Laboratories need small surfaces free of organic film before bonding, coating or microscopy. Wet cleaning leaves residue, and a full-size plasma system costs more than one research group can justify. They need a compact table-top plasma cleaner: a bench instrument that treats small samples in a low-pressure RF plasma, with the laboratory's own vacuum pump standing apart.

One person loads a sample, pumps down, admits air, oxygen, nitrogen or argon, picks a power level and later vents to the room. The user must be able to see that the discharge burns. Only clean, plasma-resistant surfaces may face the sample. The sample vessel must come out for washing with the cabinet closed, and nothing live may then be within a finger's reach. Runs last up to half an hour, indoors.

The maker is a small instrument firm with its own assembly and test benches. It buys from the usual suppliers of castings, mouldings, machined parts, extrusions, glasswork, rubber, sheet metal, printed parts, boards, coils and coatings.

| Item | Target or limit |
|---|---|
| Volume | 400 a year |
| Size, closed for a run, without hoses and cord | 280 wide, 350 deep, 240 mm high at most |
| Mass without pump | 7 kg at most |
| Sample | 50.8 mm wafer or 76 x 26 mm slide, to 200 g |
| RF power, as input to the RF source | off and three levels; highest at least 15 W and twice the lowest |
| Pressure | 0.3 to 0.6 mbar with a 25 L/min pump |
| Pump connections | hose of 12.7 mm bore; 115 V, 60 Hz, to 7 A, switched at the instrument |
| Gas line | 1/8 NPT female, at room pressure |
| Safety | IEC 61010-1; outside at most 50 °C in a 25 °C room |
| Parts and labour | under 1,000 dollars |

**Design reasoning**

## What the pump and the atmosphere ask

A 25 L/min pump at 0.3 to 0.6 mbar removes 25,000 × p/1013, or 7 to 15 cm³/min of gas at room pressure. The gas control must be steady in that narrow band.

The atmosphere loads the vessel with 0.1 MPa. Half-hour runs may follow one another, so the heat is treated as steady.

## Lighting the gas without metal beside the sample

| Choice | Taken | Alternative | Why it loses |
|---|---|---|---|
| Discharge | Coil outside a glass tube | Metal box, electrode inside | Bare metal faces the sample; needs a feed-through and a window |
| Attitude | Tube lying, mouth in front | Tube standing, lid on top | 165 mm of chamber and 84 mm of door and valves make 249 mm, over the 240 limit |
| RF source | One-tube oscillator | 50 ohm transistor amplifier | 15 W is 27 V there; an unlit chamber can nearly double it, so it needs protection and a matching network |
| Closure | Loose door held by vacuum | Hinge and latch | The hinge must float with the seal and carry the valves, yet adds no useful force |
| Gas control | Needle valve | Mass flow controller | Takes too much of 1,000 dollars |

The cost aim decides the last three.

## A glass chamber held softly

The chamber is borosilicate, 76 mm in bore and 165 mm long. A 130 x 60 mm glass shelf rests on its edges in the bore and takes the wafer or slides. With 200 g in its middle the bending stress is 2 N × 60/4 over 130 × 3²/6, about 0.15 MPa. The chamber's 3 mm barrel sees 0.1 × 41/3 = 1.4 MPa of compression. Its shallow rear end is the weaker place: at 3 mm, a flat clamped plate of that radius would see 0.75 × 0.1 × (38/3)² = 12 MPa. Lasting tension in borosilicate is limited to about 7 MPa, so the end is 5 mm thick and thins to the barrel only in its rounded rim: even flat, and with the stress in its middle doubled by the outlet's hole, that gives 2 × 0.45 × 0.1 × (38/5)² = 5.2 MPa. The end's rise and rounded rim lower that, but it needs a proof test under vacuum.

Eight felt pads in two phenolic supports carry the glass. Each 10 mm pad is squeezed by 1.5 mm, which takes up 0.8 mm of scatter in the tube's radius. The 12.7 mm glass outlet stands 21.6 mm behind the rear grommet, for the pump hose.

The door is a 10 mm aluminium disc. Vacuum presses it on with 0.101 × π/4 × 88² = 614 N. That should squeeze its O-ring by 0.65 of 3.5 mm, or 19%, and leave the metal 0.35 mm off the glass.

## Keeping fingers from the coil

The chamber comes out, so it can't be the guard. A fixed clear tube, 90 x 2 mm, lies between the supports inside the coil. A cup behind it ends in a spout 2.9 mm before the rear grommet. The slot between front panel and front support is 5.3 mm, too narrow for a finger.

The coil has 9.5 turns at 47 mm radius over 71 mm. In inches, 1.85² × 9.5²/(9 × 1.85 + 10 × 2.81) gives 6.9 microhenry, which resonates with 47 pF at 8.8 MHz. Notched strips space the turns.

## Three levels from one winding

A tapped transformer changes the oscillator's supply. With 470 primary turns, taps at 1,430, 1,800 and 2,350 turns give 350, 440 and 575 V. The expected DC supplies are 455, 565 and 720 V. At 25 mA the highest puts in 18 W. Power follows the square of voltage, so the others give about 7 and 11 W.

The pump has its own switch and outlet, on a 7 A circuit that doesn't pass the power switch.

## Metering and venting at the door

Both valves sit on the door, so the chamber needs no second port. Tapped right through, the door would show the sample the nipple's mouth and PTFE tape. Its port therefore ends blind, 8 mm deep, and a 2 mm hole leads through the last 2 mm. The most slanting look through that hole meets the nipple, 2.5 mm behind it, at 1 + 2.5 × 2/2 = 3.5 mm from the axis. The nipple's end is 4.45 mm in radius, so the tape stays hidden. The sample sees the nipple's stainless steel and, straight down its bore, the ball valve's brass and steel. A three-way ball valve gives gas, shut and vent over 180 degrees. Four disc springs press its PTFE seats with 210 N over 51 mm², or 4 MPa. Brass liners keep the PTFE out of the passages.

The needle has a V groove that deepens by 1 in 10. Its thread has 0.5 mm pitch, so one turn adds 0.05 mm of groove depth. A plastic bush grips the pin, so gas passes only along the groove. A brass ring stops the needle before a hard hand can crush the bush.

## A cabinet that opens as a drawer

The supports are 112 mm wide and the oscillator board 70 mm. Side by side they fit a 220 mm deck, and the cabinet is 254 mm wide. Most mains parts sit below the deck; the transformer stands on it.

A lift-off cover would be trapped by the glass outlet in its rear wall. The chassis therefore draws out forward, which also releases an interlock in the transformer's primary. The tube stands under one field of top vents. About 45 W over 0.24 m² at 10 W/m²K warms the outside by 19 K on average.

## Materials and processes at 400 a year

| Pieces | Material | Process and what it asks |
|---|---|---|
| Cover | DC01, 1.2 mm | Punched for its 200 vents, folded, spot-welded, powder-coated |
| Floor, panel strips, striker | DC01, 1.2 mm | Laser and bend; flat flanges to weld |
| Front panel, chassis | 5052, 2 mm | Laser, with bends in the chassis, which stays bare for earth contact |
| Bezel | Acetal | Milled |
| Chamber, shelf | Borosilicate | Glass lathe and ground flange; cut plate, edges ground |
| Supports, coil strips | Phenolic, G10 | Milled from sheet |
| Guard tube; guard cup | PC; PC-ABS V0 | Sawn; moulded with 1.5 degrees of draft |
| Felt pads | Felt | Die-cut |
| Coil; transformer | Copper; electrical steel, copper, film | Wound; stacked and wound |
| Boards | FR4 | Etched, soldered |
| Door | 6061 | Turned, its blind port cut with a bottoming tap; anodised, but to stay bare where the earth lead will be screwed on |
| Valve bodies | Brass C360 | Turned from bar blocks, nickel-plated |
| Ball stem, needle | 17-4PH | Turned; needle nose ground |
| Seats; metering bush | PTFE; UHMW-PE | Turned |
| Valve handle | PA12 | Powder-printed, so no mould |

Bought parts include the tube and socket, switches, lamps, fused inlet, pump outlet, bobbin, rectifier, grommets, O-ring, disc springs, nipple, foil plates and fasteners.

## Order of assembly

1. Weld and coat the cabinet; fit feet, rear grommet and earth lead.
2. Build transformer, coil with its guard, boards and panel on the bench.
3. Fit the transformer to the chassis, then the oscillator board, coil group, mains parts, tube and supply board. Add the panel and finish the wiring.
4. Connect the cabinet's earth lead, slide the drawer in and screw it fast.
5. Slide in chamber and shelf.
6. Stick the oxygen plate to the door; build both valves and screw them on; the door's earth lead and cord, once worked out, follow here; test leaks, earth, interlock and insulation.

## Check against the brief

| Target | Verdict |
|---|---|
| 400 a year | Met by choice of process: one simple mould and a die for the felt, otherwise jigs and general tooling |
| Size | Met: 254 wide, 314 deep from valve handle to glass outlet, 213 mm high |
| Mass | To be tested: about 6 kg expected; weigh the first unit |
| Sample | Met: 130 x 60 mm shelf, 0.15 MPa at 200 g against 7 MPa |
| RF power | To be tested: 18, 11 and 7 W of input expected |
| Pressure | To be tested: estimated flow is 6 cm³/min at 1.2 turns and 12 at 1.5 |
| Pump connections | Met: 12.7 mm outlet, 7 A switched circuit |
| Gas line | Met: 1/8 NPT male inlet |
| Visible discharge | To be tested in a lit room: the glow should show through the left side vents; if it doesn't, the cabinet needs a screened window there |
| Surfaces facing the sample | To be tested in oxygen plasma: nearly all glass and anodised aluminium, with the nipple's stainless steel and the ball valve's brass and steel in sight through the door's 2 mm hole; the FKM ring lies behind a 0.35 mm gap. If copper reaches the sample, the brass in sight must become stainless steel |
| Vessel out, nothing live in reach | Met by geometry: 5.3 mm slot against a 12 mm test finger; confirm with one |
| IEC 61010-1; 50 °C outside | Not yet met: the door's earth lead and the cord that catches it come first; then to be tested; 44 °C average expected, but the top over the tube gets hotter and must be worked out, with a heat shield under it if it passes 50 °C |
| Cost | Not costed: parts and labour must be priced before release; the tube oscillator, loose door, needle valve and untooled sheet metal serve it |

These weak spots stay open:

- A hand must hold the door until the vacuum takes it, and the door has no earth lead. The discharge can put RF on it, so it must get a flexible earth lead to the chassis, long enough for the door to lie on the bench, and a shorter cord that catches it and unhooks once the door is in hand. Still to be worked out are where both are fastened, so that neither can lie between ring and glass, and the cord's slack: the door's edge is 140 − 110/2 = 85 mm above the bench, and the door must stop before it falls that far. Then test whether the discharge still lights.
- The RF lamp shows high voltage, not oscillation.
- The useful gas range lies within about half a turn of the needle. If that can't be set steadily, the groove must deepen more gently.
- Unloaded, 575 × √2 = 813 V exceeds the tube's 800 V rating. The standing load should hold it below 800 V, but mains 10% high raises the unloaded voltage to 894 V. The top tap's turns and that load must be reworked for this before release; then it must be measured.
- 8.8 MHz lies outside the ISM bands, so emissions need measuring.
- The felt's grip varies with the glass diameter, so it must be tried on the smallest tube.
- The user must vent promptly, or pump oil can be drawn back. The buyer has yet to say whether the laboratories' pumps shut their inlets when they stop; if not, the hose needs a valve that does. Pure oxygen needs a pump made for it. Mineral oil can ignite in it, and the pump is the laboratory's, so the manual and a foil plate on the door, beside the gas inlet, call for a pump rated for oxygen, either dry or filled with PFPE oil.

To the buyer: the model that follows doesn't have the door's earth lead and cord yet. Its release must wait for both, as they concern your users' safety.

design.py (build123d, millimetres) builds the pieces and their assembly, and ends with product, the parts list, where each made piece names the folder of its shop programs. Its other words: bodies: what moves as one, the first standing still; joins: how the copies of a body hold; joints: a tree, each at 0 in the pose drawn; after: joints that move first; holds_by: the pair that keeps a setting, or hand, or load; lifts_off: kept on by its weight, or free to be pulled out; loose: taken away before the rest moves; stops: copies that meet at the end of a range; order: each copy with the way it comes from, and how far; show: about six seconds of the product at work; comes_out: pulls right out; beside: lies by the product; window: a spring in windows of both bodies; in_place: wound, tied or threaded where it sits; yearly: how many are made in a year; spec: the ratings, loads, sizes and flows of such a product; turn: leaves its place by turning; aside: pushed off its place meanwhile; tools: tool points with their payload; harnesses: wires and cables with their ends, holds and runs, cut to length. Part 1 of 4:

FILE: design.py
"""Compact table-top plasma cleaner. The front faces -x; the operator's right is -y."""
import math

from build123d import *


# Fasteners
CLEAR = {2.5: 2.9, 3: 3.4, 4: 4.5}
WIDE_CLEAR = 4  # for M3, where the screw must find its nut across bends or welds
TAP_DRILL, DRILL_POINT = {3: 2.5, 4: 3.3}, 0.3  # the point in diameters
PAN_HEAD = {2.5: (5, 2.1), 3: (5.6, 2.4), 4: (8, 3.1)}  # across, high
BUTTON_HEAD, FLAT_HEAD = (5.7, 1.65), 6.7  # M3
NUT = {3: (5.5, 2.4), 4: (7, 3.2), 10: (12, 2), 12: (14, 2), 14: (17, 2.5)}  # across flats, high
WASHER = {3: (3.2, 7, 0.5), 4: (4.3, 9, 0.8)}  # bore, outside, thick
CLINCH = {2.5: (4.2, 6.3, 1.5), 3: (4.2, 6.3, 1.5), 4: (5.4, 7.9, 2)}  # hole, body, high
LOCK_T, SET_SCREW_L = 0.5, 5
LOCK_COLLAR = (6.6, 1.8)  # of an M4 nut with a nylon ring: across, high
NUT_FLANGE = (10, 1.2)  # of an M4 flange nut: across, high
STUD_L, STUD_PLAIN, STUD_FLANGE = 8, 2, (5.5, 1)  # M4
EYE_D = WASHER[4][0]  # of tags, terminals and feet on M4
NPT_D, NPT_PITCH = 10.3, 0.941  # 1/8-27 NPT ends, drawn parallel, in straight (NPSC) ports
NPT_GRIP, NPT_L, THREAD_EDGE = 5.5, 9, 0.7
NPT_DRILL = 9  # the standard's core is 8.7
TAPE_T, TAPE_SQUEEZED = 0.15, 0.04  # as wound, and between the flanks

# Cabinet
DEPTH, WIDTH, HEIGHT = 203, 254, 203
CASE_T = 1.2
SHOULDER_R = 16
FOOT_D, FOOT_SOLE, FOOT_H, FOOT_WELL = 20, 17, 10, 9
FOOT_SEAT, FOOT_WASHER_D, FOOT_WASHER_T = 2.8, 10.6, 1
FEET = [(x, y) for x in (30, DEPTH - 30) for y in (-100, 100)]  # their nuts lie between the runners of the chassis
TOP_Z = FOOT_H + HEIGHT
FLOOR_Z = FOOT_H + CASE_T
INNER_Y = WIDTH / 2 - CASE_T
LAP_W, LAP_GAP = 12.7, 0.2  # the sides' flanges, spot-welded over the rear wall
LAP_HOLE, LAP_HOLE_D = (-120, 24), 3
LAP_H = HEIGHT - SHOULDER_R - 2
WALL_X = DEPTH - 2 * CASE_T - LAP_GAP  # inside of the rear wall
WALL_FOOT_Z, LIP_Z = 55, 22.5  # the chassis shows between these
LIP_SCREW_Z = 17.5
SHOULDER_END, WALL_Y, WALL_CORNER = WALL_X + CASE_T, INNER_Y - 0.8, 11  # the shoulders wrap over the wall's corners
WALL_TOP_Z = TOP_Z - 3.5  # a punch's width parts the corners from the shoulders
RELIEF, RELIEF_PAST = 1.3, 0.7  # at the ends of the rear folds
FOLD_Y = WIDTH / 2 - SHOULDER_R - 1.5
VENT_D = 4
TOP_VENT_X, TOP_VENT_Y, TOP_VENT_PITCH, TOP_VENTS = 87.5, 69.5, 12.7, (7, 4)
SIDE_VENT_Z, SIDE_VENT_PITCH, SIDE_VENTS = 151, 9.5, (12, 6)
FLOOR_FLANGE_X, FLOOR_FLANGE_Z, SILL_L = (32, 195), 24.5, 30
SILL_Y, LIP_Y = INNER_Y - 0.2, INNER_Y - 3 * CASE_T
STRIP_W, STRIP_LEG, STRIP_L = 13, 14, 168
STRIKER_REACH, STRIKER_W, STRIKER_Z = 14, 16, (63.5, 77, 93)

# Front panel
PANEL_X, PANEL_T, PANEL_GAP = 12.7, 2, 0.5
PANEL_BACK = PANEL_X + PANEL_T
PANEL_SCREW_Y, PANEL_SCREW_SPAN = 119.5, 145
MID_Z = FOOT_H + HEIGHT / 2
PANEL_SCREWS = [(a * PANEL_SCREW_Y, MID_Z + b * PANEL_SCREW_SPAN / 2) for a in (-1, 1) for b in (-1, 1)]
ROW_Z, ROW_OUTER, ROW_INNER = 36, 87, 48
TOGGLES = [(ROW_OUTER, ROW_Z), (-ROW_INNER, ROW_Z)]  # power, pump
LAMPS = [(ROW_INNER, ROW_Z), (-ROW_OUTER, ROW_Z)]  # mains, RF
LEVEL_AT = (-ROW_OUTER, 118.5)
LEVEL_STEP, LEVELS = 30, 4
LEVEL_SWING = LEVEL_STEP * (LEVELS - 1)
TICK_R, TICK_D, TICK_DEPTH = 18.5, 2, 0.3

# Chamber, bezel and shelf
AXIS_Y, AXIS_Z = 22.5, 140
BEZEL_W, BEZEL_T, BEZEL_BORE, BEZEL_SCREW_SPAN, BEZEL_SINK = 98, 10, 85, 82.5, 2.5
BEZEL_CHAMFER, BEZEL_SINK_D = 1.5, 6.5
BEZEL_SCREWS = [(AXIS_Y + a * BEZEL_SCREW_SPAN / 2, AXIS_Z + b * BEZEL_SCREW_SPAN / 2) for a in (-1, 1) for b in (-1, 1)]
CHAMBER_BORE, CHAMBER_L, GLASS_T = 76, 165, 3
FLANGE_D, FLANGE_T, MOUTH_R = 100, 7, 1
DOME_RISE, DOME_T, KNUCKLE_R = 6, 5, 16  # the end keeps its thickness well into the rim
STUB_D, STUB_BORE, STUB_END, STUB_NOSE = 12.7, 9, 230, 0.8  # the outlet stands through the port grommet, for a 1/2 in bore hose and its clamp
MOUTH_X = PANEL_X - BEZEL_T - FLANGE_T
SHELF_L, SHELF_W, SHELF_T, SHELF_R, SHELF_EDGE, SHELF_X = 130, 60, 3, 3, 0.5, 6
SHELF_Z = AXIS_Z - math.sqrt(CHAMBER_BORE**2 - SHELF_W**2) / 2 - SHELF_EDGE

# Chassis
CHASSIS_W, CHASSIS_T = 220, 2
DECK_Z = 62
RUNNER_H, RUNNER_R, SKIRT_WINDOW, SKIRT_WEB = 10, 4, (66, 26), 12
UNDER_Z = DECK_Z - CHASSIS_T
APRON_BACK = PANEL_BACK + CHASSIS_T
REAR_X = WALL_X - 1.5  # the rear apron lies against the floor's lip
APRON_Z, APRON_NOTCH = FLOOR_Z + 1.5, (17, 6)  # the aprons pass over the floor's edge and the feet's nuts
APRON_STUDS = [(s * (ROW_OUTER + ROW_INNER) / 2, z) for s in (-1, 1) for z in (22, 50)]  # they hold the panel to the chassis
REAR_ROW_Z = 39
INLET_AT, OUTLET_AT, PLATE_AT, REAR_EARTH_AT = (76, REAR_ROW_Z), (-54, REAR_ROW_Z), (-16, REAR_ROW_Z), (-100, REAR_ROW_Z)
DECK_EARTH_AT, PANEL_BOND_AT, PANEL_EARTH_AT = (146, 99), (60, 99), (99, 100)
COVER_BOND_AT, COVER_EARTH_AT = (160, 99), (45, 90)  # between them the cabinet's earth lead rolls in a U as the chassis is drawn out
CORE_AT = (163, -65)  # the transformer
DECK_GROMMETS = {"primary": (183, CORE_AT[1]), "secondary": (140, CORE_AT[1]), "lamp": (30, -68), "level": (30, LEVEL_AT[0]), "HT": (73, -19), "interlock": (145, 47)}
GROMMET_HOLE, PORT_HOLE, PORT_BORE = 12, 21, 12  # the port grommet grips the chamber's outlet
CLIP_BORE, CLIP_W, CLIP_T, CLIP_GAP, CLIP_REACH = 6, 10, 1.2, 0.2, 11
CLIPS = {"left clip": (134, 32), "right clip": (134, -13)}  # on the pump's feed
CLIP_SCREWS = [(x + CLIP_REACH, y) for x, y in CLIPS.values()]
CLIP_SEAT_Z = UNDER_Z - 2 * CLIP_T - CLIP_GAP
MOUNT_BODY, MOUNT_TUNNEL, MOUNT_BRIDGE = (12, 8, 4.5), (5, 1.8), 1.3  # cable tie mounts
MOUNT_HOLE, MOUNT_STEM, MOUNT_BARB, MOUNT_NOSE, MOUNT_SLIT = 4.8, 4.6, 5.8, 3.5, 1.4
UNDER_TIES = {"trunk": (129, 70, -45), "pump": (102, -ROW_INNER, 0), "fuse": (166, 44, 0), "primary": (173, -34, 90),  # x, y and the way of the wires
              "rear taps": (108, -80, 0), "front taps": (56, LEVEL_AT[0], 0), "start": (153, -32, 90), "common": (162, -45, 90), "lamp": (52, -70, 0)}
DECK_TIES = {"right grid": (57, 8, 90), "left grid": (57, 38, 90)}  # on top of the deck

# RF coil, its supports and the guard inside it
COIL_R, COIL_WIRE, COIL_PITCH, COIL_TURNS, COIL_LEG = 47, 2.5, 7.5, 9.5, 60
COIL_SLEEVE_BORE, COIL_SLEEVE_D, COIL_BARE = 2.7, 3.5, 6  # PTFE sleeving AWG 10; the legs' ends are left bare to solder
SUPPORT_X, SUPPORT_T, SUPPORT_R, SUPPORT_FOOT, SUPPORT_BORE = (27.5, 122.5), 15, 56, 70, 85  # the barrel is in both before its outlet meets the grommet
GUARD_D, GUARD_T, GUARD_SEAT, GUARD_PLAY = 90, 2, 3, 0.5  # the play, a side and an end, takes the scatter of extruded tube
CUP_L, CUP_KNUCKLE, CUP_FLANGE_T, CUP_DRAFT, SPOUT_BORE, SPOUT_END = 38, 25, 2.5, 1.5, 16, 65
CUP_SCREW_R, CUP_THREAD_L, CUP_DRILL_L = 50, 9, 11
FELT_L, FELT_W, FELT_T, FELT_R, FELT_RUN_OUT, FELTS = 16, SUPPORT_T - GUARD_SEAT, 10, 1, 5, 4
FELT_SQUEEZE = 1.5  # the tube's radius scatters by 0.8 at most
FELT_SEAT = CHAMBER_BORE / 2 + GLASS_T + FELT_T - FELT_SQUEEZE
SUPPORT_SCREW_Y, SUPPORT_THREAD_L, SUPPORT_DRILL_L = 18, 12, 15
SUPPORT_SCREWS = [(x, AXIS_Y + s * SUPPORT_SCREW_Y) for x in SUPPORT_X for s in (-1, 1)]
COMB_T, COMB_R, COMB_NOTCH, TENON_R, TENON_L = 3, (GUARD_D / 2 + GUARD_PLAY, 55), COIL_SLEEVE_D + 0.2, 51, 8
COMB_SLOT, COMB_SLOT_L = COMB_T + 0.2, TENON_L + 0.5
COMB_X = sum(SUPPORT_X) / 2
COMB_L = SUPPORT_X[1] - SUPPORT_X[0] - SUPPORT_T
GUARD_L = COMB_L + 2 * (GUARD_SEAT - GUARD_PLAY)
COIL_L = COIL_PITCH * COIL_TURNS
COIL_X = COMB_X - COIL_PITCH / 4 - COIL_L / 2
POST_D, POST_H, POST_THREAD_L, LUG_REACH, LUG_T = 10, 20, 8.5, 10, 0.8
LUG_Z = DECK_Z + POST_H
POSTS = [(COIL_X + LUG_REACH, AXIS_Y + COIL_R), (COIL_X + COIL_L - LUG_REACH, AXIS_Y - COIL_R)]  # grid end, anode end

# Mains transformer on EI 84 laminations
LIMB, STACK, CORE_LIFT = 14, 28, 6
CORE_Z = DECK_Z + CORE_LIFT
CORE_BOLTS = [(s * 2.5 * LIMB, h * LIMB) for h in (0.5, 4.5) for s in (-1, 1)]
BOBBIN_EYE, BOBBIN_TUBE, BOBBIN_CHEEK, BOBBIN_L, CHEEK_T = 28.4, 30.4, 55, 41.6, 1.2
BOBBIN_Z = CORE_Z + LIMB
SECONDARY_L, DIVIDER_T = 24, 2
LEAD_SLOT, LEAD_GAP, LEAD_PITCH, HEATER_LEAD_Z = 14, 4, 2.5, 17
MARGIN = 3  # at both ends of both secondaries: 6.5 of creepage from high voltage to heater, over 5 to the core
WOUND_L = SECONDARY_L - 2 * MARGIN
PRIMARY_L = BOBBIN_L - 2 * CHEEK_T - DIVIDER_T - SECONDARY_L
PRIMARY_BUILDS = [10.5, 0.5]  # winding, wrap
SECONDARY_BUILDS = [9.2, 0.5, 1.8, 0.5]  # high voltage, wrap, heater, wrap
MAINS_VOLTS, PRIMARY_TURNS, FILAMENT_TURNS = 115, 470, 28
TAP_TURNS = {"low": 1430, "medium": 1800, "high": 2350}  # from the secondary's start: 350, 440 and 575 V
FRAME_T, FRAME_FOOT, FRAME_SCREW = 1.5, 19, 12
FRAME_SCREWS = [(CORE_AT[0] + a * (STACK / 2 + FRAME_SCREW), CORE_AT[1] + b * 2.5 * LIMB) for a in (-1, 1) for b in (-1, 1)]

# Boards: middle, size, and wire pads from the middle as seen on the parts' side
SECONDARY_VOLTS, HT_VOLTS = MAINS_VOLTS * TAP_TURNS["high"] / PRIMARY_TURNS, 720
BOARD_T, BOARD_R, BOARD_INSET, BOARD_HOLE, STANDOFF_L, PAD_HOLE = 1.6, 2, 5, 3.2, 12, 1.3
OSC_AT, OSC_SIZE = (83, -69), (82, 70)
OSC_Z = UNDER_Z + STANDOFF_L
CHOKE_AT, CHOKE_LEAD, FORMER_H = (14.5, 19), 9.5, 60
CHOKE_L, CHOKE_BUILD, CHOKE_TURNS, CHOKE_WIRE = 46, 0.3, 220, 0.18
OSC_PADS = {"grid": (-26, 31), "anode": (23, 31), "lamp a": (-37, 0), "lamp b": (-37, -5),
            "choke top": (CHOKE_AT[0], CHOKE_AT[1] + CHOKE_LEAD), "choke foot": (CHOKE_AT[0], CHOKE_AT[1] - CHOKE_LEAD)}
HT_BLOCK_AT, HEATER_PLUG_AT = (0, 31), (37, -6)  # their pins 1
SUPPLY_AT, SUPPLY_SIZE = (90, 23), (76, 66)
SUPPLY_Z = DECK_Z - STANDOFF_L
SUPPLY_PADS = {"0 V": (-21, 29), "screen": (-11, 29), "HT": (-1, 29), "plus": (33, 3), "minus": (33, -14)}
BRIDGE_AT, BRIDGE_BODY, BRIDGE_HOLE, BRIDGE_TAB_R = (158, 8), (28.5, 28.5, 10), 5.2, 10
TUBE_AT = (10, -13)
SOCKET_D, SOCKET_H, SOCKET_TAIL_R, OCTAL_R, OCTAL_KEY = 28, 12, 10.2, 8.75, -67.5  # the key lies between pins 8 and 1
OCTAL_PINS, OCTAL_PIN_D, OCTAL_PIN_L = 8, 2.36, 11  # octal base, IEC 60067
SPIGOT_D, SPIGOT_L = 7.8, 14.2  # octal base, IEC 60067
SPIGOT_HOLE, TAIL_HOLE = 11, 1.8  # in the board
CONTACT_D, CONTACT_Z, CONTACT_PINCH, CONTACT_TAIL = 3.6, 0.5, 0.04, (0.4, 1.5, 4)
TUBE_BASE_D, TUBE_BASE_H, BULB_D, BULB_H, BULB_T, BULB_CROWN = 33, 18, 30, 78, 1, 11  # EL34
ANODE_Z, ANODE_SIZE, ANODE_ROD, MICA_T = 14, (22, 10, 45), 1.2, 0.5
RETAINER_T, RETAINER_EYE, RETAINER_D, RETAINER_W = 1.5, 31.4, 41, 9
PILLAR_L, PILLAR_AF, PILLAR_THREAD, PILLAR_NECK = SOCKET_H + TUBE_BASE_H, 5.5, 6, (2.35, 0.75)

# Switches, lamps and connectors; their metal tabs, lugs and bushes are drawn as part of their plastic cases
TOGGLE_CASE, TOGGLE_D, TOGGLE_BUSH, TOGGLE_PIVOT, TOGGLE_TILT = (19, 29, 20), 12, 10, 7, 14
TOGGLE_POLE, TOGGLE_LOAD, TAB_L = 5.25, -9.5, 8
LAMP_W, LAMP_FLANGE_T, LAMP_HOLE, LAMP_L, LAMP_POLE = 13.5, 1.5, 12, 22, 3
LEVEL_BODY, LEVEL_PEG, LEVEL_TAB_Z, LEVEL_TAB_PITCH = (32, 24), 10.5, -14, 10
KNOB_D, KNOB_TOP_D, KNOB_H, KNOB_LIFT, KNOB_SCREW_Z = 27, 22, 16, 1, 8
INLET_BODY, INLET_SCREW_Y, INLET_FLANGE_T, INLET_PROUD = (40, 26, 42), 25.5, 2.5, 5
INLET_MOUTH_X, INLET_MOUTH = 10.5, (16.4, 24.4, 17)  # IEC 60320 C14
INLET_BAY_X, INLET_BAY = -10, (14, 23, 11)  # for the fuse
PRONG, PRONG_PITCH, EARTH_OFFSET, LINE_PRONG_L, EARTH_PRONG_L = (4, 2), 14, 4, 12, 15  # IEC 60320 C14
WINDOW = (21, 26, 1)
WINDOW_SUNK, WINDOW_PLAY, WINDOW_LIP = 1.7, 0.1, 0.7  # its track
WINDOW_Z, WINDOW_TRAVEL = INLET_PROUD - WINDOW_SUNK, INLET_BODY[0] - WINDOW[0]
FILTER_L, FILTER_WALL = 24, 0.5
INLET_TABS = {"L": (4, 7), "N": (4, -7), "E": (15, 0)}
OUTLET_BODY = (22, 22, 20)
OUTLET_TABS = {"L": (6.35, 5), "N": (-6.35, 5), "E": (0, -6.9)}  # NEMA 5-15R
TERMINAL_AT, TERMINAL_PITCH, TERMINAL_AXIS, TERMINAL_W, TERMINAL_H = (97, 79), 8, 6, 25, 17
TERMINAL_POLES = ["N switched", "L switched", "N", "L"]
TERMINAL_L, TERMINAL_EAR, TERMINAL_SEAT = len(TERMINAL_POLES) * TERMINAL_PITCH + 1, 8, 3
ENTRY_PITCH, ENTRY_D, ENTRY_DEPTH, CLAMP_BORE = 3.8, 3.4, 4, 2  # two entries a pole on each side
CLAMP_BODY = (TERMINAL_PITCH - 1.2, TERMINAL_W - 2 * ENTRY_DEPTH, 6)
TERMINAL_SCREWS = [(TERMINAL_AT[0], TERMINAL_AT[1] + s * (TERMINAL_L + TERMINAL_EAR) / 2) for s in (-1, 1)]
MICRO_BODY, MICRO_HOLES, MICRO_PLUNGER, MICRO_PRESSED = (27.8, 15.9, 10.3), [(-11.1, 5.15), (11.1, -5.15)], 6.3, 8.9  # V3 size
MICRO_COMMON, MICRO_OPEN, MICRO_SETTING = -9, -1.5, 3  # its two tabs; the travel in its slots
INSULATOR, INSULATOR_T = (42, 30), 0.5
INTERLOCK_AT = (WALL_X - STRIKER_REACH - MICRO_PRESSED, 72)
INTERLOCK_SCREWS = [(INTERLOCK_AT[0] + v, INTERLOCK_AT[1] - u) for u, v in MICRO_HOLES]
WIDE_TAB, MEDIUM_TAB, NARROW_TAB = (6.3, 0.8), (4.8, 0.8), (2.8, 0.5)  # IEC 61210 push-on tabs
FUSE_AT, FUSE_BLOCK, FUSE_SEAT, FUSE_PEG, FUSE_PEG_D = (181, 6), (10, 26, 5), 2.5, 8, 2.5
FUSE_D, FUSE_L, FUSE_CAP, FUSE_AXIS, FUSE_TAG, FUSE_EYE, FUSE_CLIP_T = 5.2, 20, 5, 10, 17, 2, 0.4
RING_D, RING_NECK, RING_REACH, BARREL_D, BARREL_BORE = 8, 7, 13, 4, 2.3  # the earth leads' ring terminals

# Door, lying on its O-ring in front of the cabinet
DOOR_AT, DOOR_TURN = (-171, 74), -31
DOOR_D, DOOR_T, DOOR_EDGE = 110, 10, 0.8
DOOR_THREAD, DOOR_FLOOR, DOOR_HOLE = 6.5, 2, 2  # the port ends blind, so that the sample doesn't see the tape
OXYGEN_PLATE, OXYGEN_AT = (36, 14), (DOOR_AT[0] + 28, DOOR_AT[1] + 20)  # upright, and left of the gas inlet, when the door is on
DOOR_RING, GROOVE_D, GROOVE_W, GROOVE_DEPTH = (83, 3.5), 84.6, 4.8, 2.5  # on the middle of the glass flange
RING_PROUD = DOOR_RING[1] - GROOVE_DEPTH
DOOR_SQUEEZE = 0.65  # of a ring of 70 Shore A under vacuum; the metal stays off the glass
NIPPLE_END, NIPPLE_HEX, NIPPLE_AF, NIPPLE_BORE = 10, 8, 11, 4.8
NIPPLE_L = 2 * NIPPLE_END + NIPPLE_HEX
NIPPLE_Z = RING_PROUD + DOOR_T - NPT_GRIP

# Three-way ball valve, from the ball's centre
VALVE_CUBE, PORT_D, PORT_SIDE, PORT_DOWN, PORT_EDGE = 15, 13.5, 20, 22, 0.5
VALVE_Z = NIPPLE_Z + NIPPLE_L - NPT_GRIP + PORT_DOWN
PORT_THREAD, PORT_FLOOR = 7.5, 9
PORT_APEX = PORT_FLOOR - DRILL_POINT * NPT_DRILL
NECK_THREAD, NECK_THREAD_Z, NECK_D, NECK_Z, VALVE_NUT_Z = 14, (9.5, 13.5), 12.5, 20, 10.5
BALL_D, STEM_D, STEM_FLAT, ORIFICE, SEAT_D, SEAT_H = 6.5, 4, 1.5, 2.5, 9, 5
BALL_BORE, BALL_BORE_Z, STEM_EDGE, SEAT_EDGE, SEAT_GRIP = 2.8, 1.4, 0.3, 0.6, 0.04
SEAT_HOLLOW, SEAT_BORE = BALL_D - SEAT_GRIP, STEM_D - SEAT_GRIP
LINER_D, LINER_BORE, LINER_PRESS, LINER_TIP, LINER_HEAD_D, LINER_EDGE = 3, 2.2, 0.015, 3.4, 5, 0.15
GLAND_D, GLAND_H = 8.9, 1.5
DISC, DISC_FREE, DISC_FITTED, DISCS = (4.2, 8, 0.4), 0.6, 0.45, 4  # DIN 2093 A 8, in series: 210 N, or 4 MPa in the seats
DISC_Z = SEAT_H + GLAND_H
BOLT_TIP_Z = DISC_Z + DISCS * DISC_FITTED
BOLT_D, BOLT_Z, BOLT_NOSE, BOLT_SLOT, BOLT_TAP_Z, STEM_HOLE = 10, (9, 16), 8.7, 1.5, 7, 4.1
STOP_STEP_Z, STOP_GAP = 17, 0.3
HUB_D, HUB_FLATS, HUB_PLAY = 11, 7, 0.2
HANDLE_Z, HANDLE_H, HANDLE_TAIL, HANDLE_NOSE, HANDLE_SOCKET, HANDLE_SCREW_Z = 20.5, 14.5, 10, 28, 7, 3.5
BOSS_D, BOSS_H = 14, 8
BLADE_Z, BLADE_W, BLADE_TIP, BLADE_DROP = 6, 11, 5, 3
STEM_TOP, LUG_DROP = HANDLE_Z + HANDLE_SOCKET, HANDLE_Z - STOP_STEP_Z - STOP_GAP
HANDLE_POSE = 15

# Needle valve, from the crossing of its run and its stem
NEEDLE_CUBE, NEEDLE_END = 14, 19
NEEDLE_X = PORT_SIDE - NPT_GRIP + NEEDLE_END
BONNET_D, BONNET_Z, BONNET_THREAD_Z = 12, 27, 12
NEEDLE_THREAD, NEEDLE_PITCH, NEEDLE_THREAD_L, NEEDLE_LIFT = 6, 0.5, 8, 4
POCKET_D, BUSH_BORE, BUSH_H, BUSH_GRIP, BUSH_LEAD = 4.5, 2, 2, 0.03, (0.15, 0.6)  # the metering bush lies under z = 0
PIN_D, PIN_TIP_D, PIN_LEAD, PIN_KEPT = BUSH_BORE + BUSH_GRIP, 0.8, 1.6, 0.4  # the needle's pin; wide open, its pointed tip is still in the bush
METER_BAND, METER_SLOPE, METER_ANGLE = 0.25, 1 / 10, 60  # its groove: 6 sccm at 1.2 turns, 12 at 1.5, 50 at 2.5
STOP_BORE, STOP_SEAT_D, STOP_HEAD_D, STOP_TOP, STOP_PRESS = 2.8, 3.2, 5.3, 2.8, 0.025  # the ring over it
NEEDLE_FLOOR_Z, WELL_D, WELL_DEPTH = 2, 3, 4.7
END_BORE, END_DEPTH, RUN_BORE, RUN_OFFSET, RUN_SLANT, RUN_L = 6, 5, 2, 1.8, 20, 19  # the runs are drilled aslant through the ends' mouths
NEEDLE_TIP_Z = -NEEDLE_LIFT - PIN_KEPT
STUFFING_Z, PACKING_WASHER, PACKING_D, PACKING_H, FOLLOWER_D, FOLLOWER_H = 21, (4.3, 8, 0.5), 8.1, 3.5, 8, 4.5
PACKING_Z = STUFFING_Z + PACKING_WASHER[2]
NEEDLE_THREAD_Z = (STUFFING_Z - NEEDLE_LIFT - NEEDLE_THREAD_L, STUFFING_Z - NEEDLE_LIFT)
NEEDLE_TAP_Z = NEEDLE_THREAD_Z[0] - 2
GLAND_NUT_Z, GLAND_NUT_H, GLAND_NUT_AF, GLAND_NUT_THREAD, GLAND_NUT_CROWN = 20, 12, 15, 8, 13
GLAND_NUT_DEPTH = PACKING_Z + PACKING_H + FOLLOWER_H - GLAND_NUT_Z
WHEEL_Z, WHEEL_D, WHEEL_H, WHEEL_HUB, WHEEL_SOCKET, WHEEL_SCREW_Z = 35, 22.5, 15, 7, 11, 3.5
WHEEL_HUB_D, WHEEL_BLEND, WHEEL_EDGE = 13, 1, 1.5
NEEDLE_TOP = WHEEL_Z + WHEEL_SOCKET

UP = (Align.CENTER, Align.CENTER, Align.MIN)
DOWN = (Align.CENTER, Align.CENTER, Align.MAX)


def section(*points):
    """A half section of (radius, z) or (radius, z, corner radius) points, to revolve about z."""
    with BuildSketch(Plane.XZ) as sketch:
        with BuildLine():
            Polyline(*[p[:2] for p in points], close=True)
        make_face()
        for r, z, corner in [p for p in points if len(p) == 3]:
            fillet(sketch.vertices().sort_by_distance((r, z, 0))[0], corner)
    return sketch.sketch


def folded(plane, t, *points, radius=None):
    """The section of a sheet of thickness t, bent square at these points of its middle plane."""
    points = [Vector(*p) for p in points]
    lefts = [Vector(0, 0, 1).cross(b - a).normalized() * t / 2 for a, b in zip(points, points[1:])]
    mitres = [lefts[0], *[a + b for a, b in zip(lefts, lefts[1:])], lefts[-1]]
    turns = [a.cross(b).Z for a, b in zip(lefts, lefts[1:])]
    right, left = [[p + side * m for p, m in zip(points, mitres)] for side in (-1, 1)]
    with BuildSketch(plane) as sketch:
        with BuildLine():
            Polyline(*right, *reversed(left), close=True)
        make_face()
        for side, corners in ((-1, right), (1, left)):
            for corner, turn in zip(corners[1:], turns):
                fillet(sketch.vertices().sort_by_distance(corner)[0], (radius or t) + t * (side * turn < 0))
    return sketch.sketch


def drilled(d, depth):
    """The room that a drill leaves from z = 0 down, with its point."""
    with BuildPart(mode=Mode.PRIVATE) as room:
        revolve(section((0, 0), (d / 2, 0), (d / 2, -depth), (0, -depth - DRILL_POINT * d)))
    return room.part


def hexagon(flats, z=0):
    with BuildSketch(Plane.XY.offset(z)) as sketch:
        RegularPolygon(flats / 2, 6, major_radius=False)
    return sketch.sketch


# ---------------------------------------------------------------- Cabinet

def make_cover():
    t = CASE_T
    side, top = WIDTH / 2 - t / 2, TOP_Z - t / 2
    wrap_end, fold_start = DEPTH - 2 * t, WALL_X - t
    with BuildPart() as cover:
        extrude(folded(Plane.YZ, t, (-side, FOOT_H), (-side, top), (side, top), (side, FOOT_H), radius=SHOULDER_R - t), SHOULDER_END, dir=(1, 0, 0))
        with BuildSketch(Plane.XY.offset(TOP_Z)):  # room for the rear fold, and its reliefs
            with Locations((fold_start, 0)):
                Rectangle(2 * t, 2 * FOLD_Y, align=(Align.MIN, Align.CENTER))
            with Locations(*[(SHOULDER_END, s * (FOLD_Y + RELIEF / 2)) for s in (-1, 1)]):
                SlotOverall(2 * (SHOULDER_END - fold_start + RELIEF_PAST), RELIEF)
        extrude(amount=-t, mode=Mode.SUBTRACT)
        with BuildSketch(Plane.XZ):  # room for the laps' folds, and their reliefs
            with Locations((wrap_end, FOOT_H)):
                Rectangle(2 * t, LAP_H, align=Align.MIN)
            with Locations((SHOULDER_END, FOOT_H + LAP_H + RELIEF / 2)):
                SlotOverall(2 * (SHOULDER_END - wrap_end + RELIEF_PAST), RELIEF)
        extrude(amount=WIDTH / 2, both=True, mode=Mode.SUBTRACT)
        extrude(folded(Plane.XZ, t, (fold_start - 5, top), (WALL_X + t / 2, top), (WALL_X + t / 2, top - 10)), FOLD_Y, both=True)
        with BuildSketch(Plane.YZ.offset(WALL_X)) as wall:
            with Locations((0, WALL_FOOT_Z)):
                Rectangle(2 * WALL_Y, WALL_TOP_Z - WALL_FOOT_Z, align=(Align.CENTER, Align.MIN))
            fillet(wall.vertices().group_by(Axis.Y)[-1], WALL_CORNER)
            with Locations((AXIS_Y, AXIS_Z)):
                Circle(PORT_HOLE / 2, mode=Mode.SUBTRACT)
        extrude(amount=t)
        for s in (-1, 1):
            lap = folded(Plane.XY.offset(FOOT_H), t, (wrap_end - 5, s * side), (DEPTH - t / 2, s * side), (DEPTH - t / 2, s * (WIDTH / 2 - LAP_W)))
            extrude(lap, LAP_H, dir=(0, 0, 1))
        with BuildSketch(Plane.YZ.offset(DEPTH)):
            with Locations(LAP_HOLE):
                Circle(LAP_HOLE_D / 2)
        extrude(amount=-t, mode=Mode.SUBTRACT)
        with BuildSketch(Plane.XY.offset(TOP_Z)):
            with Locations((TOP_VENT_X, -TOP_VENT_Y), (TOP_VENT_X, TOP_VENT_Y)):
                with GridLocations(TOP_VENT_PITCH, TOP_VENT_PITCH, *TOP_VENTS):
                    Circle(VENT_D / 2)
        extrude(amount=-t, mode=Mode.SUBTRACT)
        with BuildSketch(Plane.XZ):
            with Locations((DEPTH / 2, SIDE_VENT_Z)):
                with GridLocations(SIDE_VENT_PITCH, SIDE_VENT_PITCH, *SIDE_VENTS):
                    Circle(VENT_D / 2)
        extrude(amount=WIDTH / 2, both=True, mode=Mode.SUBTRACT)
    return cover.part


def make_floor():
    t = CASE_T
    side, low = INNER_Y - t / 2, FOOT_H + t / 2
    start, end = FLOOR_FLANGE_X
    with BuildPart() as floor:
        extrude(folded(Plane.XZ, t, (0, low), (REAR_X + t / 2, low), (REAR_X + t / 2, LIP_Z)), LIP_Y, both=True)
        with BuildSketch(Plane.XY.offset(FOOT_H)):  # the sill before the panel
            Rectangle(SILL_L, 2 * SILL_Y, align=(Align.MIN, Align.CENTER))
        extrude(amount=t)
        extrude(folded(Plane.YZ.offset(start), t, (-side, FLOOR_FLANGE_Z), (-side, low), (side, low), (side, FLOOR_FLANGE_Z)), end - start, dir=(1, 0, 0))
        with Locations(*[(x, y, FLOOR_Z) for x, y in FEET]):
            Hole(CLINCH[4][0] / 2, t)
        with Locations(rear(0, LIP_SCREW_Z, REAR_X + t)):
            Hole(WIDE_CLEAR / 2, t)
    return floor.part


def make_panel_strip():
    """An upright angle, its heel in the corner between panel and side"""
    t = CASE_T
    with BuildPart() as strip:
        extrude(folded(Plane.XY, t, (t / 2, STRIP_W), (t / 2, t / 2), (STRIP_LEG, t / 2)), STRIP_L / 2, both=True)
        with BuildSketch(Plane.YZ):
            with Locations(*[(INNER_Y - PANEL_SCREW_Y, s * PANEL_SCREW_SPAN / 2) for s in (-1, 1)]):
                Circle(CLINCH[3][0] / 2)
        extrude(amount=t, mode=Mode.SUBTRACT)
    return strip.part


def make_striker():
    """A Z on the rear wall that presses the interlock when the chassis is home"""
    t = CASE_T
    low, web, high = STRIKER_Z
    with BuildPart() as striker:
        extrude(folded(Plane.XZ, t, (t / 2 - STRIKER_REACH, low), (t / 2 - STRIKER_REACH, web), (-t / 2, web), (-t / 2, high)), STRIKER_W / 2, both=True)
    return striker.part


def make_foot():
    eye, well, rim, top = EYE_D / 2, FOOT_WELL / 2, FOOT_WASHER_D / 2, FOOT_WASHER_T - FOOT_SEAT
    with BuildPart() as foot:
        revolve(section((eye, 0), (FOOT_D / 2, 0), (FOOT_SOLE / 2, -FOOT_H, 1.1), (well, -FOOT_H), (well, -FOOT_SEAT), (rim, -FOOT_SEAT), (rim, top), (eye, top)))
    return foot.part


def make_foot_washer():
    return washer(EYE_D, FOOT_WASHER_D, FOOT_WASHER_T)


def grommet(hole, bore, outside, sheet, lip):
    """Its inner lip is a cone that is pushed through the sheet."""
    r, edge = outside / 2, 0.25 * lip
    with BuildPart() as ring:
        revolve(section((bore / 2, lip, edge / 2), (r, lip, edge), (r, 0, edge), (hole / 2, 0), (hole / 2, -sheet),
                        (hole / 2 + 0.8, -sheet), (hole / 2 - 0.5, -sheet - lip), (bore / 2, -sheet - lip, 2 * edge)))
    return ring.part


def make_port_grommet():
    return grommet(PORT_HOLE, PORT_BORE, 25, CASE_T, 2.5)


def make_deck_grommet():
    return grommet(GROMMET_HOLE, 8, 16, CHASSIS_T, 2)


# ---------------------------------------------------------------- Panel and chassis

def make_front_panel():
    """Its face lies on z = 0, with x to the operator's right and y up from the bench."""
    def face(spots):
        return [(-y, z) for y, z in spots]

    with BuildPart() as panel:
        with BuildSketch() as blank:
            with Locations((0, MID_Z)):
                Rectangle(2 * (INNER_Y - PANEL_GAP), HEIGHT - 2 * (CASE_T + PANEL_GAP))
            fillet(blank.vertices().group_by(Axis.Y)[-1], SHOULDER_R - CASE_T - PANEL_GAP)
            fillet(blank.vertices().group_by(Axis.Y)[0], 1)
            for spots, d in (([(AXIS_Y, AXIS_Z)], BEZEL_BORE + 2), (PANEL_SCREWS, WIDE_CLEAR), (BEZEL_SCREWS, CLEAR[3]),
                             (TOGGLES, TOGGLE_D + 0.2), (LAMPS, LAMP_HOLE), ([LEVEL_AT], 10.2)):
                with Locations(*face(spots)):
                    Circle(d / 2, mode=Mode.SUBTRACT)
            with Locations(*face([LEVEL_AT])):
                with PolarLocations(LEVEL_PEG, 1, LEVEL_SWING / 2):
                    Circle(3.1 / 2, mode=Mode.SUBTRACT)  # the level switch's peg
        extrude(amount=-PANEL_T)
        with Locations(*face([LEVEL_AT])):
            with PolarLocations(TICK_R, LEVELS, 90 - LEVEL_SWING / 2, LEVELS * LEVEL_STEP):
                Hole(TICK_D / 2, TICK_DEPTH)
    return panel.part

def make_chassis():
    """A deck with two aprons, and two skirts on which it slides."""
    t = CHASSIS_T
    deck, skirt = DECK_Z - t / 2, CHASSIS_W / 2 - t / 2
    start, end = PANEL_BACK + 4 * t, REAR_X - 4 * t
    with BuildPart() as chassis:
        extrude(folded(Plane.XZ, t, (PANEL_BACK + t / 2, APRON_Z), (PANEL_BACK + t / 2, deck), (REAR_X - t / 2, deck), (REAR_X - t / 2, APRON_Z)), CHASSIS_W / 2, both=True)
        with Locations(*[((start + end) / 2, s * CHASSIS_W / 2, DECK_Z) for s in (-1, 1)]):  # bend reliefs
            Box(end - start + 2 * t, 6 * t, t, align=DOWN, mode=Mode.SUBTRACT)
        extrude(folded(Plane.YZ.offset(start), t, (-skirt, FLOOR_Z), (-skirt, deck), (skirt, deck), (skirt, FLOOR_Z)), end - start, dir=(1, 0, 0))
        fillet(chassis.edges().filter_by(Axis.Y).group_by(Axis.Z)[0], RUNNER_R)
        with BuildSketch(Plane.XZ):  # windows for the air from under the deck
            with Locations(((start + end) / 2, FLOOR_Z + RUNNER_H + SKIRT_WINDOW[1] / 2)):
                with GridLocations(SKIRT_WINDOW[0] + SKIRT_WEB, 0, 2, 1):
                    RectangleRounded(*SKIRT_WINDOW, RUNNER_R)
        extrude(amount=CHASSIS_W / 2, both=True, mode=Mode.SUBTRACT)
        with BuildSketch(Plane.XY.offset(DECK_Z)):
            for spots, d in ((SUPPORT_SCREWS + FRAME_SCREWS + POSTS + [DECK_EARTH_AT, PANEL_BOND_AT, COVER_BOND_AT], CLEAR[4]), (CLIP_SCREWS + [BRIDGE_AT], CLINCH[4][0]), (DECK_GROMMETS.values(), GROMMET_HOLE),
                             (board_holes(OSC_SIZE, OSC_AT) + board_holes(SUPPLY_SIZE, SUPPLY_AT) + TERMINAL_SCREWS + [FUSE_AT], CLINCH[3][0]),
                             ([(FUSE_AT[0], FUSE_AT[1] - FUSE_PEG)], FUSE_PEG_D + 0.3), ([(x, y) for x, y, _ in (UNDER_TIES | DECK_TIES).values()], MOUNT_HOLE)):
                with Locations(*spots):
                    Circle(d / 2)
            with Locations(*INTERLOCK_SCREWS):
                SlotCenterToCenter(MICRO_SETTING, CLEAR[3])  # the interlock is set to its striker
        extrude(amount=-t, mode=Mode.SUBTRACT)
        with BuildSketch(Plane.YZ.offset(PANEL_BACK)):
            with Locations(*LAMPS):
                Circle(LAMP_HOLE / 2 + 2)
            with Locations(*APRON_STUDS):
                Circle(STUD_FLANGE[0] / 2 + 0.5)
            with Locations(*TOGGLES):
                Circle(TOGGLE_D / 2 + 0.1)
                with Locations((0, TOGGLE_D / 2)):
                    Rectangle(1.6, 1.4, mode=Mode.SUBTRACT)  # key in the bush's keyway
        extrude(amount=t, mode=Mode.SUBTRACT)
        with BuildSketch(Plane.YZ.offset(REAR_X)):
            with Locations(INLET_AT):
                RectangleRounded(INLET_BODY[0] + 0.4, INLET_BODY[1] + 0.4, 1)
                with GridLocations(2 * INLET_SCREW_Y, 0, 2, 1):
                    Circle(CLINCH[3][0] / 2)
            with Locations(OUTLET_AT):
                RectangleRounded(OUTLET_BODY[0] + 0.3, OUTLET_BODY[1] + 0.3, 1)
            with Locations(REAR_EARTH_AT):
                Circle(CLEAR[4] / 2)
            with Locations((0, LIP_SCREW_Z)):
                Circle(CLINCH[3][0] / 2)
            with Locations((-CHASSIS_W / 2, FLOOR_Z), (CHASSIS_W / 2, FLOOR_Z)):
                Rectangle(2 * APRON_NOTCH[0], 2 * APRON_NOTCH[1])
        extrude(amount=-t, mode=Mode.SUBTRACT)
    return chassis.part


# ---------------------------------------------------------------- Chamber and coil

def make_bezel():
    with BuildPart() as bezel:
        Box(BEZEL_W, BEZEL_W, BEZEL_T, align=UP)
        Hole(BEZEL_BORE / 2)
        chamfer(bezel.edges().group_by(Axis.Z)[-1], BEZEL_CHAMFER)
        with Locations((0, 0, BEZEL_T)):
            with GridLocations(BEZEL_SCREW_SPAN, BEZEL_SCREW_SPAN, 2, 2):
                CounterBoreHole(CLEAR[3] / 2, BEZEL_SINK_D / 2, BEZEL_SINK)
    return bezel.part


def chamber_profiles():
    """Outside and inside, each from the flange's face to the stub's end."""
    inner, outer = CHAMBER_BORE / 2, CHAMBER_BORE / 2 + GLASS_T
    knuckle = CHAMBER_L - DOME_RISE
    outside = [(FLANGE_D / 2, 0, 1.5), (FLANGE_D / 2, FLANGE_T, 1.5), (outer, FLANGE_T, 2.5), (outer, knuckle + DOME_T - 0.5, KNUCKLE_R + 1),
               (STUB_D / 2, CHAMBER_L + DOME_T, 3), (STUB_D / 2, STUB_END, STUB_NOSE)]
    return outside, [(inner, 0, MOUTH_R), (inner, knuckle, KNUCKLE_R), (STUB_BORE / 2, CHAMBER_L, 5), (STUB_BORE / 2, STUB_END)]


def make_chamber():
    outside, inside = chamber_profiles()
    with BuildPart() as chamber:
        revolve(section(*outside, *reversed(inside)))
    return chamber.part


def make_shelf():
    with BuildPart() as shelf:
        with BuildSketch():
            RectangleRounded(SHELF_L, SHELF_W, SHELF_R)
        extrude(amount=SHELF_T)
        chamfer(shelf.edges().filter_by(Axis.Z, reverse=True), SHELF_EDGE)
    return shelf.part


def felt_seats():
    with BuildSketch(mode=Mode.PRIVATE) as seats:
        with PolarLocations(FELT_SEAT - 2 * FELT_RUN_OUT, FELTS, 180 / FELTS):
            RectangleRounded(4 * FELT_RUN_OUT, FELT_L + 2 * FELT_RUN_OUT, FELT_RUN_OUT)
    return seats.sketch


def make_chamber_support():
    """A ring on a foot, about the chamber's axis z, with seats for the felt pads. Guard tube and coil strips go into the face at +z"""
    seats = felt_seats()
    drop = AXIS_Z - DECK_Z
    lean = math.acos(SUPPORT_R / math.hypot(SUPPORT_FOOT / 2, drop)) - math.atan2(drop, SUPPORT_FOOT / 2)
    x, y = SUPPORT_R * math.cos(lean), SUPPORT_R * math.sin(lean)
    with BuildPart() as support:
        with BuildSketch():
            with BuildLine():
                Polyline((-x, y), (-SUPPORT_FOOT / 2, -drop), (SUPPORT_FOOT / 2, -drop), (x, y))
                ThreePointArc((x, y), (0, SUPPORT_R), (-x, y))
            make_face()
            Circle(SUPPORT_BORE / 2, mode=Mode.SUBTRACT)
            add(seats, mode=Mode.SUBTRACT)
        extrude(amount=SUPPORT_T / 2, both=True)
        with Locations((0, 0, SUPPORT_T / 2)):
            Hole(GUARD_D / 2 + GUARD_PLAY, GUARD_SEAT)
        with BuildSketch(Plane.XY.offset(SUPPORT_T / 2)):
            SlotCenterToCenter(2 * TENON_R, COMB_SLOT, rotation=90)
        extrude(amount=-COMB_SLOT_L, mode=Mode.SUBTRACT)
        with Locations(*[(s * CUP_SCREW_R, 0, -SUPPORT_T / 2) for s in (-1, 1)]):
            Hole(3 / 2, CUP_THREAD_L)  # M3
            Hole(TAP_DRILL[3] / 2, CUP_DRILL_L)
        with Locations(Plane.XZ.offset(drop)):
            with GridLocations(2 * SUPPORT_SCREW_Y, 0, 2, 1):
                Hole(4 / 2, SUPPORT_THREAD_L)  # M4
                Hole(TAP_DRILL[4] / 2, SUPPORT_DRILL_L)
    return support.part


def make_guard_tube():
    """Clear, and fixed between the supports: with the chamber out, it keeps a hand from the coil"""
    return washer(GUARD_D - 2 * GUARD_T, GUARD_D, GUARD_L)


def make_guard_cup():
    """Shuts the guard behind the chamber's dome; its spout leads the outlet to the port grommet"""
    t, draft = GUARD_T, math.tan(math.radians(CUP_DRAFT))
    mouth, tip = GUARD_D / 2 - t, SPOUT_BORE / 2
    back, root = mouth - CUP_L * draft, tip + (SPOUT_END - CUP_L) * draft
    with BuildPart() as cup:
        revolve(section((mouth, 0), (SUPPORT_R, 0), (SUPPORT_R, CUP_FLANGE_T), (mouth + t, CUP_FLANGE_T, t / 2), (back + t, CUP_L + t, CUP_KNUCKLE + t), (root + t, CUP_L + t, t),
                        (tip + t, SPOUT_END), (tip, SPOUT_END), (root, CUP_L, 2 * t), (back, CUP_L, CUP_KNUCKLE)))
        with GridLocations(2 * CUP_SCREW_R, 0, 2, 1):
            Hole(CLEAR[3] / 2)
    return cup.part


def make_felt_pad():
    """Wool felt, SAE F-7: the eight pads centre the glass and hold it with 23 N, and with 8 N if its tube is the smallest"""
    with BuildPart() as pad:
        with BuildSketch():
            RectangleRounded(FELT_W, FELT_L, FELT_R)
        extrude(amount=FELT_T)
    return pad.part


def make_coil_strip():
    """A comb that spaces the turns and keeps them on the guard tube; the lower one is the upper one turned end for end"""
    inner, outer = COMB_R
    with BuildPart() as strip:
        with BuildSketch():
            with Locations((0, inner)):
                Rectangle(COMB_L, outer - inner, align=(Align.CENTER, Align.MIN))
                Rectangle(COMB_L + 2 * TENON_L, TENON_R - inner, align=(Align.CENTER, Align.MIN))
            with Locations((0, TENON_R + 0.7)):
                with GridLocations(COMB_L + 1.4, 0, 2, 1):
                    Circle(1.1, mode=Mode.SUBTRACT)  # corner reliefs
            with Locations((-COIL_PITCH / 4, COIL_R)):
                with GridLocations(COIL_PITCH, 0, math.ceil(COIL_TURNS), 1):
                    Circle(COMB_NOTCH / 2, mode=Mode.SUBTRACT)
                    Rectangle(COMB_NOTCH, COIL_R - inner, align=(Align.CENTER, Align.MAX), mode=Mode.SUBTRACT)
        extrude(amount=COMB_T / 2, both=True)
    return strip.part


def coiled(leg, d, bore=0):
    with BuildPart() as coil:
        with BuildLine() as path:
            turns = Helix(COIL_PITCH, COIL_L, COIL_R)
            first = Line(turns @ 0 - (0, leg, 0), turns @ 0)
            Line(turns @ 1, turns @ 1 - (0, leg, 0))
        with BuildSketch(Plane(first @ 0, z_dir=first % 0)):
            Circle(d / 2)
            if bore:
                Circle(bore / 2, mode=Mode.SUBTRACT)
        sweep(path=path.wire())
    return coil.part


def make_rf_coil():
    return coiled(COIL_LEG, COIL_WIRE)


def make_coil_sleeve():
    """Drawn over the wire before it is wound, so that a pin hung through a top vent meets nothing live"""
    return coiled(COIL_LEG - COIL_BARE, COIL_SLEEVE_D, COIL_SLEEVE_BORE)


def ceramic_post(high, thread_d):
    with BuildPart() as post:
        Cylinder(POST_D / 2, high, align=UP)
        chamfer(post.edges().filter_by(GeomType.CIRCLE), 0.5)
        with Locations((0, 0, 0), (0, 0, high)):
            Hole(thread_d / 2, POST_THREAD_L)
    return post.part


def make_coil_post():
    return ceramic_post(POST_H, 4)


def make_coil_lug():
    with BuildPart() as lug:
        with BuildSketch():
            SlotCenterToCenter(2 * LUG_REACH, 5)
            Circle(4.5)
            Circle(EYE_D / 2, mode=Mode.SUBTRACT)
            with GridLocations(2 * LUG_REACH, 0, 2, 1):
                Circle(COIL_WIRE / 2 + 0.1, mode=Mode.SUBTRACT)
        extrude(amount=LUG_T)
    return lug.part


def o_ring(bore, cord):
    with BuildPart() as ring:
        Torus((bore + cord) / 2, cord / 2)
    return ring.part


# ---------------------------------------------------------------- Transformer

def make_e_core():
    with BuildPart() as core:
        with BuildSketch():
            with Locations((0, LIMB)):
                Rectangle(6 * LIMB, 4 * LIMB, align=(Align.CENTER, Align.MIN))
                with GridLocations(3 * LIMB, 0, 2, 1):
                    Rectangle(LIMB, 3 * LIMB, align=(Align.CENTER, Align.MIN), mode=Mode.SUBTRACT)
            with Locations(*CORE_BOLTS[2:]):
                Circle(CLEAR[4] / 2, mode=Mode.SUBTRACT)
        extrude(amount=STACK / 2, both=True)
    return core.part


def make_i_core():
    with BuildPart() as core:
        with BuildSketch():
            Rectangle(6 * LIMB, LIMB, align=(Align.CENTER, Align.MIN))
            with Locations(*CORE_BOLTS[:2]):
                Circle(CLEAR[4] / 2, mode=Mode.SUBTRACT)
        extrude(amount=STACK / 2, both=True)
    return core.part


def make_core_frame():
    """Clamps one face of the core at x = 0 and stands on two feet."""
    t, bar = FRAME_T, LIMB - 1
    with BuildPart() as frame:
        extrude(folded(Plane.XZ, t, (FRAME_FOOT, t / 2), (t / 2, t / 2), (t / 2, CORE_LIFT + 5 * LIMB)), 3 * LIMB, both=True)
        Box(2 * FRAME_FOOT, 6 * LIMB - 2 * bar, CORE_LIFT, align=UP, mode=Mode.SUBTRACT)
        with BuildSketch(Plane.YZ):
            with Locations((0, CORE_LIFT + 2.5 * LIMB)):
                RectangleRounded(6 * LIMB - 2 * bar, 5 * LIMB - 2 * bar, 1)
            with Locations(*[(y, CORE_LIFT + z) for y, z in CORE_BOLTS]):
                Circle(CLEAR[4] / 2)
        extrude(amount=t, mode=Mode.SUBTRACT)
        with Locations(*[(FRAME_SCREW, y, t) for y, _ in CORE_BOLTS[:2]]):
            Hole(CLINCH[4][0] / 2, t)
    return frame.part


def make_bobbin():
    """Two chambers: the secondaries lie below the divider, the primary above it."""
    with BuildPart() as bobbin:
        with BuildSketch():
            RectangleRounded(BOBBIN_TUBE, BOBBIN_TUBE, 1)
        extrude(amount=BOBBIN_L)
        with BuildSketch(Plane.XY, Plane((0, 0, BOBBIN_L), x_dir=(-1, 0, 0), z_dir=(0, 0, -1))):
            RectangleRounded(BOBBIN_CHEEK, BOBBIN_CHEEK, 4)
            with Locations((-BOBBIN_CHEEK / 2, 0)):
                Rectangle(BOBBIN_CHEEK - BOBBIN_TUBE - 1, LEAD_SLOT, mode=Mode.SUBTRACT)  # the leads leave here
        extrude(amount=CHEEK_T)
        with BuildSketch(Plane.XY.offset(CHEEK_T + SECONDARY_L)):
            RectangleRounded(BOBBIN_CHEEK, BOBBIN_CHEEK, 4)
        extrude(amount=DIVIDER_T)
        Box(BOBBIN_EYE, BOBBIN_EYE, BOBBIN_L, align=UP, mode=Mode.SUBTRACT)
    return bobbin.part


def layer(builds, number, length):
    """The room that one winding or wrap fills, counted from the bobbin outward."""
    under, over = sum(builds[:number]), sum(builds[:number + 1])
    with BuildPart() as winding:
        with BuildSketch():
            RectangleRounded(BOBBIN_TUBE + 2 * over, BOBBIN_TUBE + 2 * over, 1 + over)
            RectangleRounded(BOBBIN_TUBE + 2 * under, BOBBIN_TUBE + 2 * under, 1 + under, mode=Mode.SUBTRACT)
        extrude(amount=length)
    return winding.part


def make_primary_winding():
    return layer(PRIMARY_BUILDS, 0, PRIMARY_L)  # 115 V


def make_primary_wrap():
    return layer(PRIMARY_BUILDS, 1, PRIMARY_L)


def make_secondary_winding():
    return layer(SECONDARY_BUILDS, 0, WOUND_L)  # 0-350-440-575 V


def make_secondary_margin():
    tape = layer(SECONDARY_BUILDS, 0, MARGIN)
    with BuildPart() as margin:
        add(tape)
        with BuildSketch():
            with Locations((-(BOBBIN_TUBE + SECONDARY_BUILDS[0]) / 2, 0)):
                SlotOverall(LEAD_SLOT, LEAD_GAP, rotation=90)  # the leads lie between its turns of tape
        extrude(amount=MARGIN, mode=Mode.SUBTRACT)
    return margin.part


def make_secondary_wrap():
    return layer(SECONDARY_BUILDS, 1, SECONDARY_L)


def make_filament_winding():
    return layer(SECONDARY_BUILDS, 2, WOUND_L)  # 6.3 V


def make_filament_margin():
    return layer(SECONDARY_BUILDS, 2, MARGIN)


def make_outer_wrap():
    film = layer(SECONDARY_BUILDS, 3, SECONDARY_L)
    with BuildPart() as wrap:
        add(film)
        with BuildSketch(Plane.YZ):
            with Locations((0, HEATER_LEAD_Z)):
                SlotCenterToCenter(LEAD_PITCH, LEAD_GAP)  # the heater's leads come out between two laps
        extrude(amount=-BOBBIN_CHEEK / 2, mode=Mode.SUBTRACT)
    return wrap.part


# ---------------------------------------------------------------- Boards and tube

def board_holes(size, at=(0, 0)):
    return [(at[0] + a * (size[0] / 2 - BOARD_INSET), at[1] + b * (size[1] / 2 - BOARD_INSET)) for a in (-1, 1) for b in (-1, 1)]


def make_oscillator_board():
    with BuildPart() as board:
        with BuildSketch():
            RectangleRounded(*OSC_SIZE, BOARD_R)
            with Locations(*board_holes(OSC_SIZE), CHOKE_AT):
                Circle(BOARD_HOLE / 2, mode=Mode.SUBTRACT)
            with Locations(*OSC_PADS.values()):
                Circle(PAD_HOLE / 2, mode=Mode.SUBTRACT)
            with Locations(TUBE_AT):
                Circle(SPIGOT_HOLE / 2, mode=Mode.SUBTRACT)
                with PolarLocations(SOCKET_TAIL_R, OCTAL_PINS):
                    Circle(TAIL_HOLE / 2, mode=Mode.SUBTRACT)
        extrude(amount=BOARD_T)
    return board.part
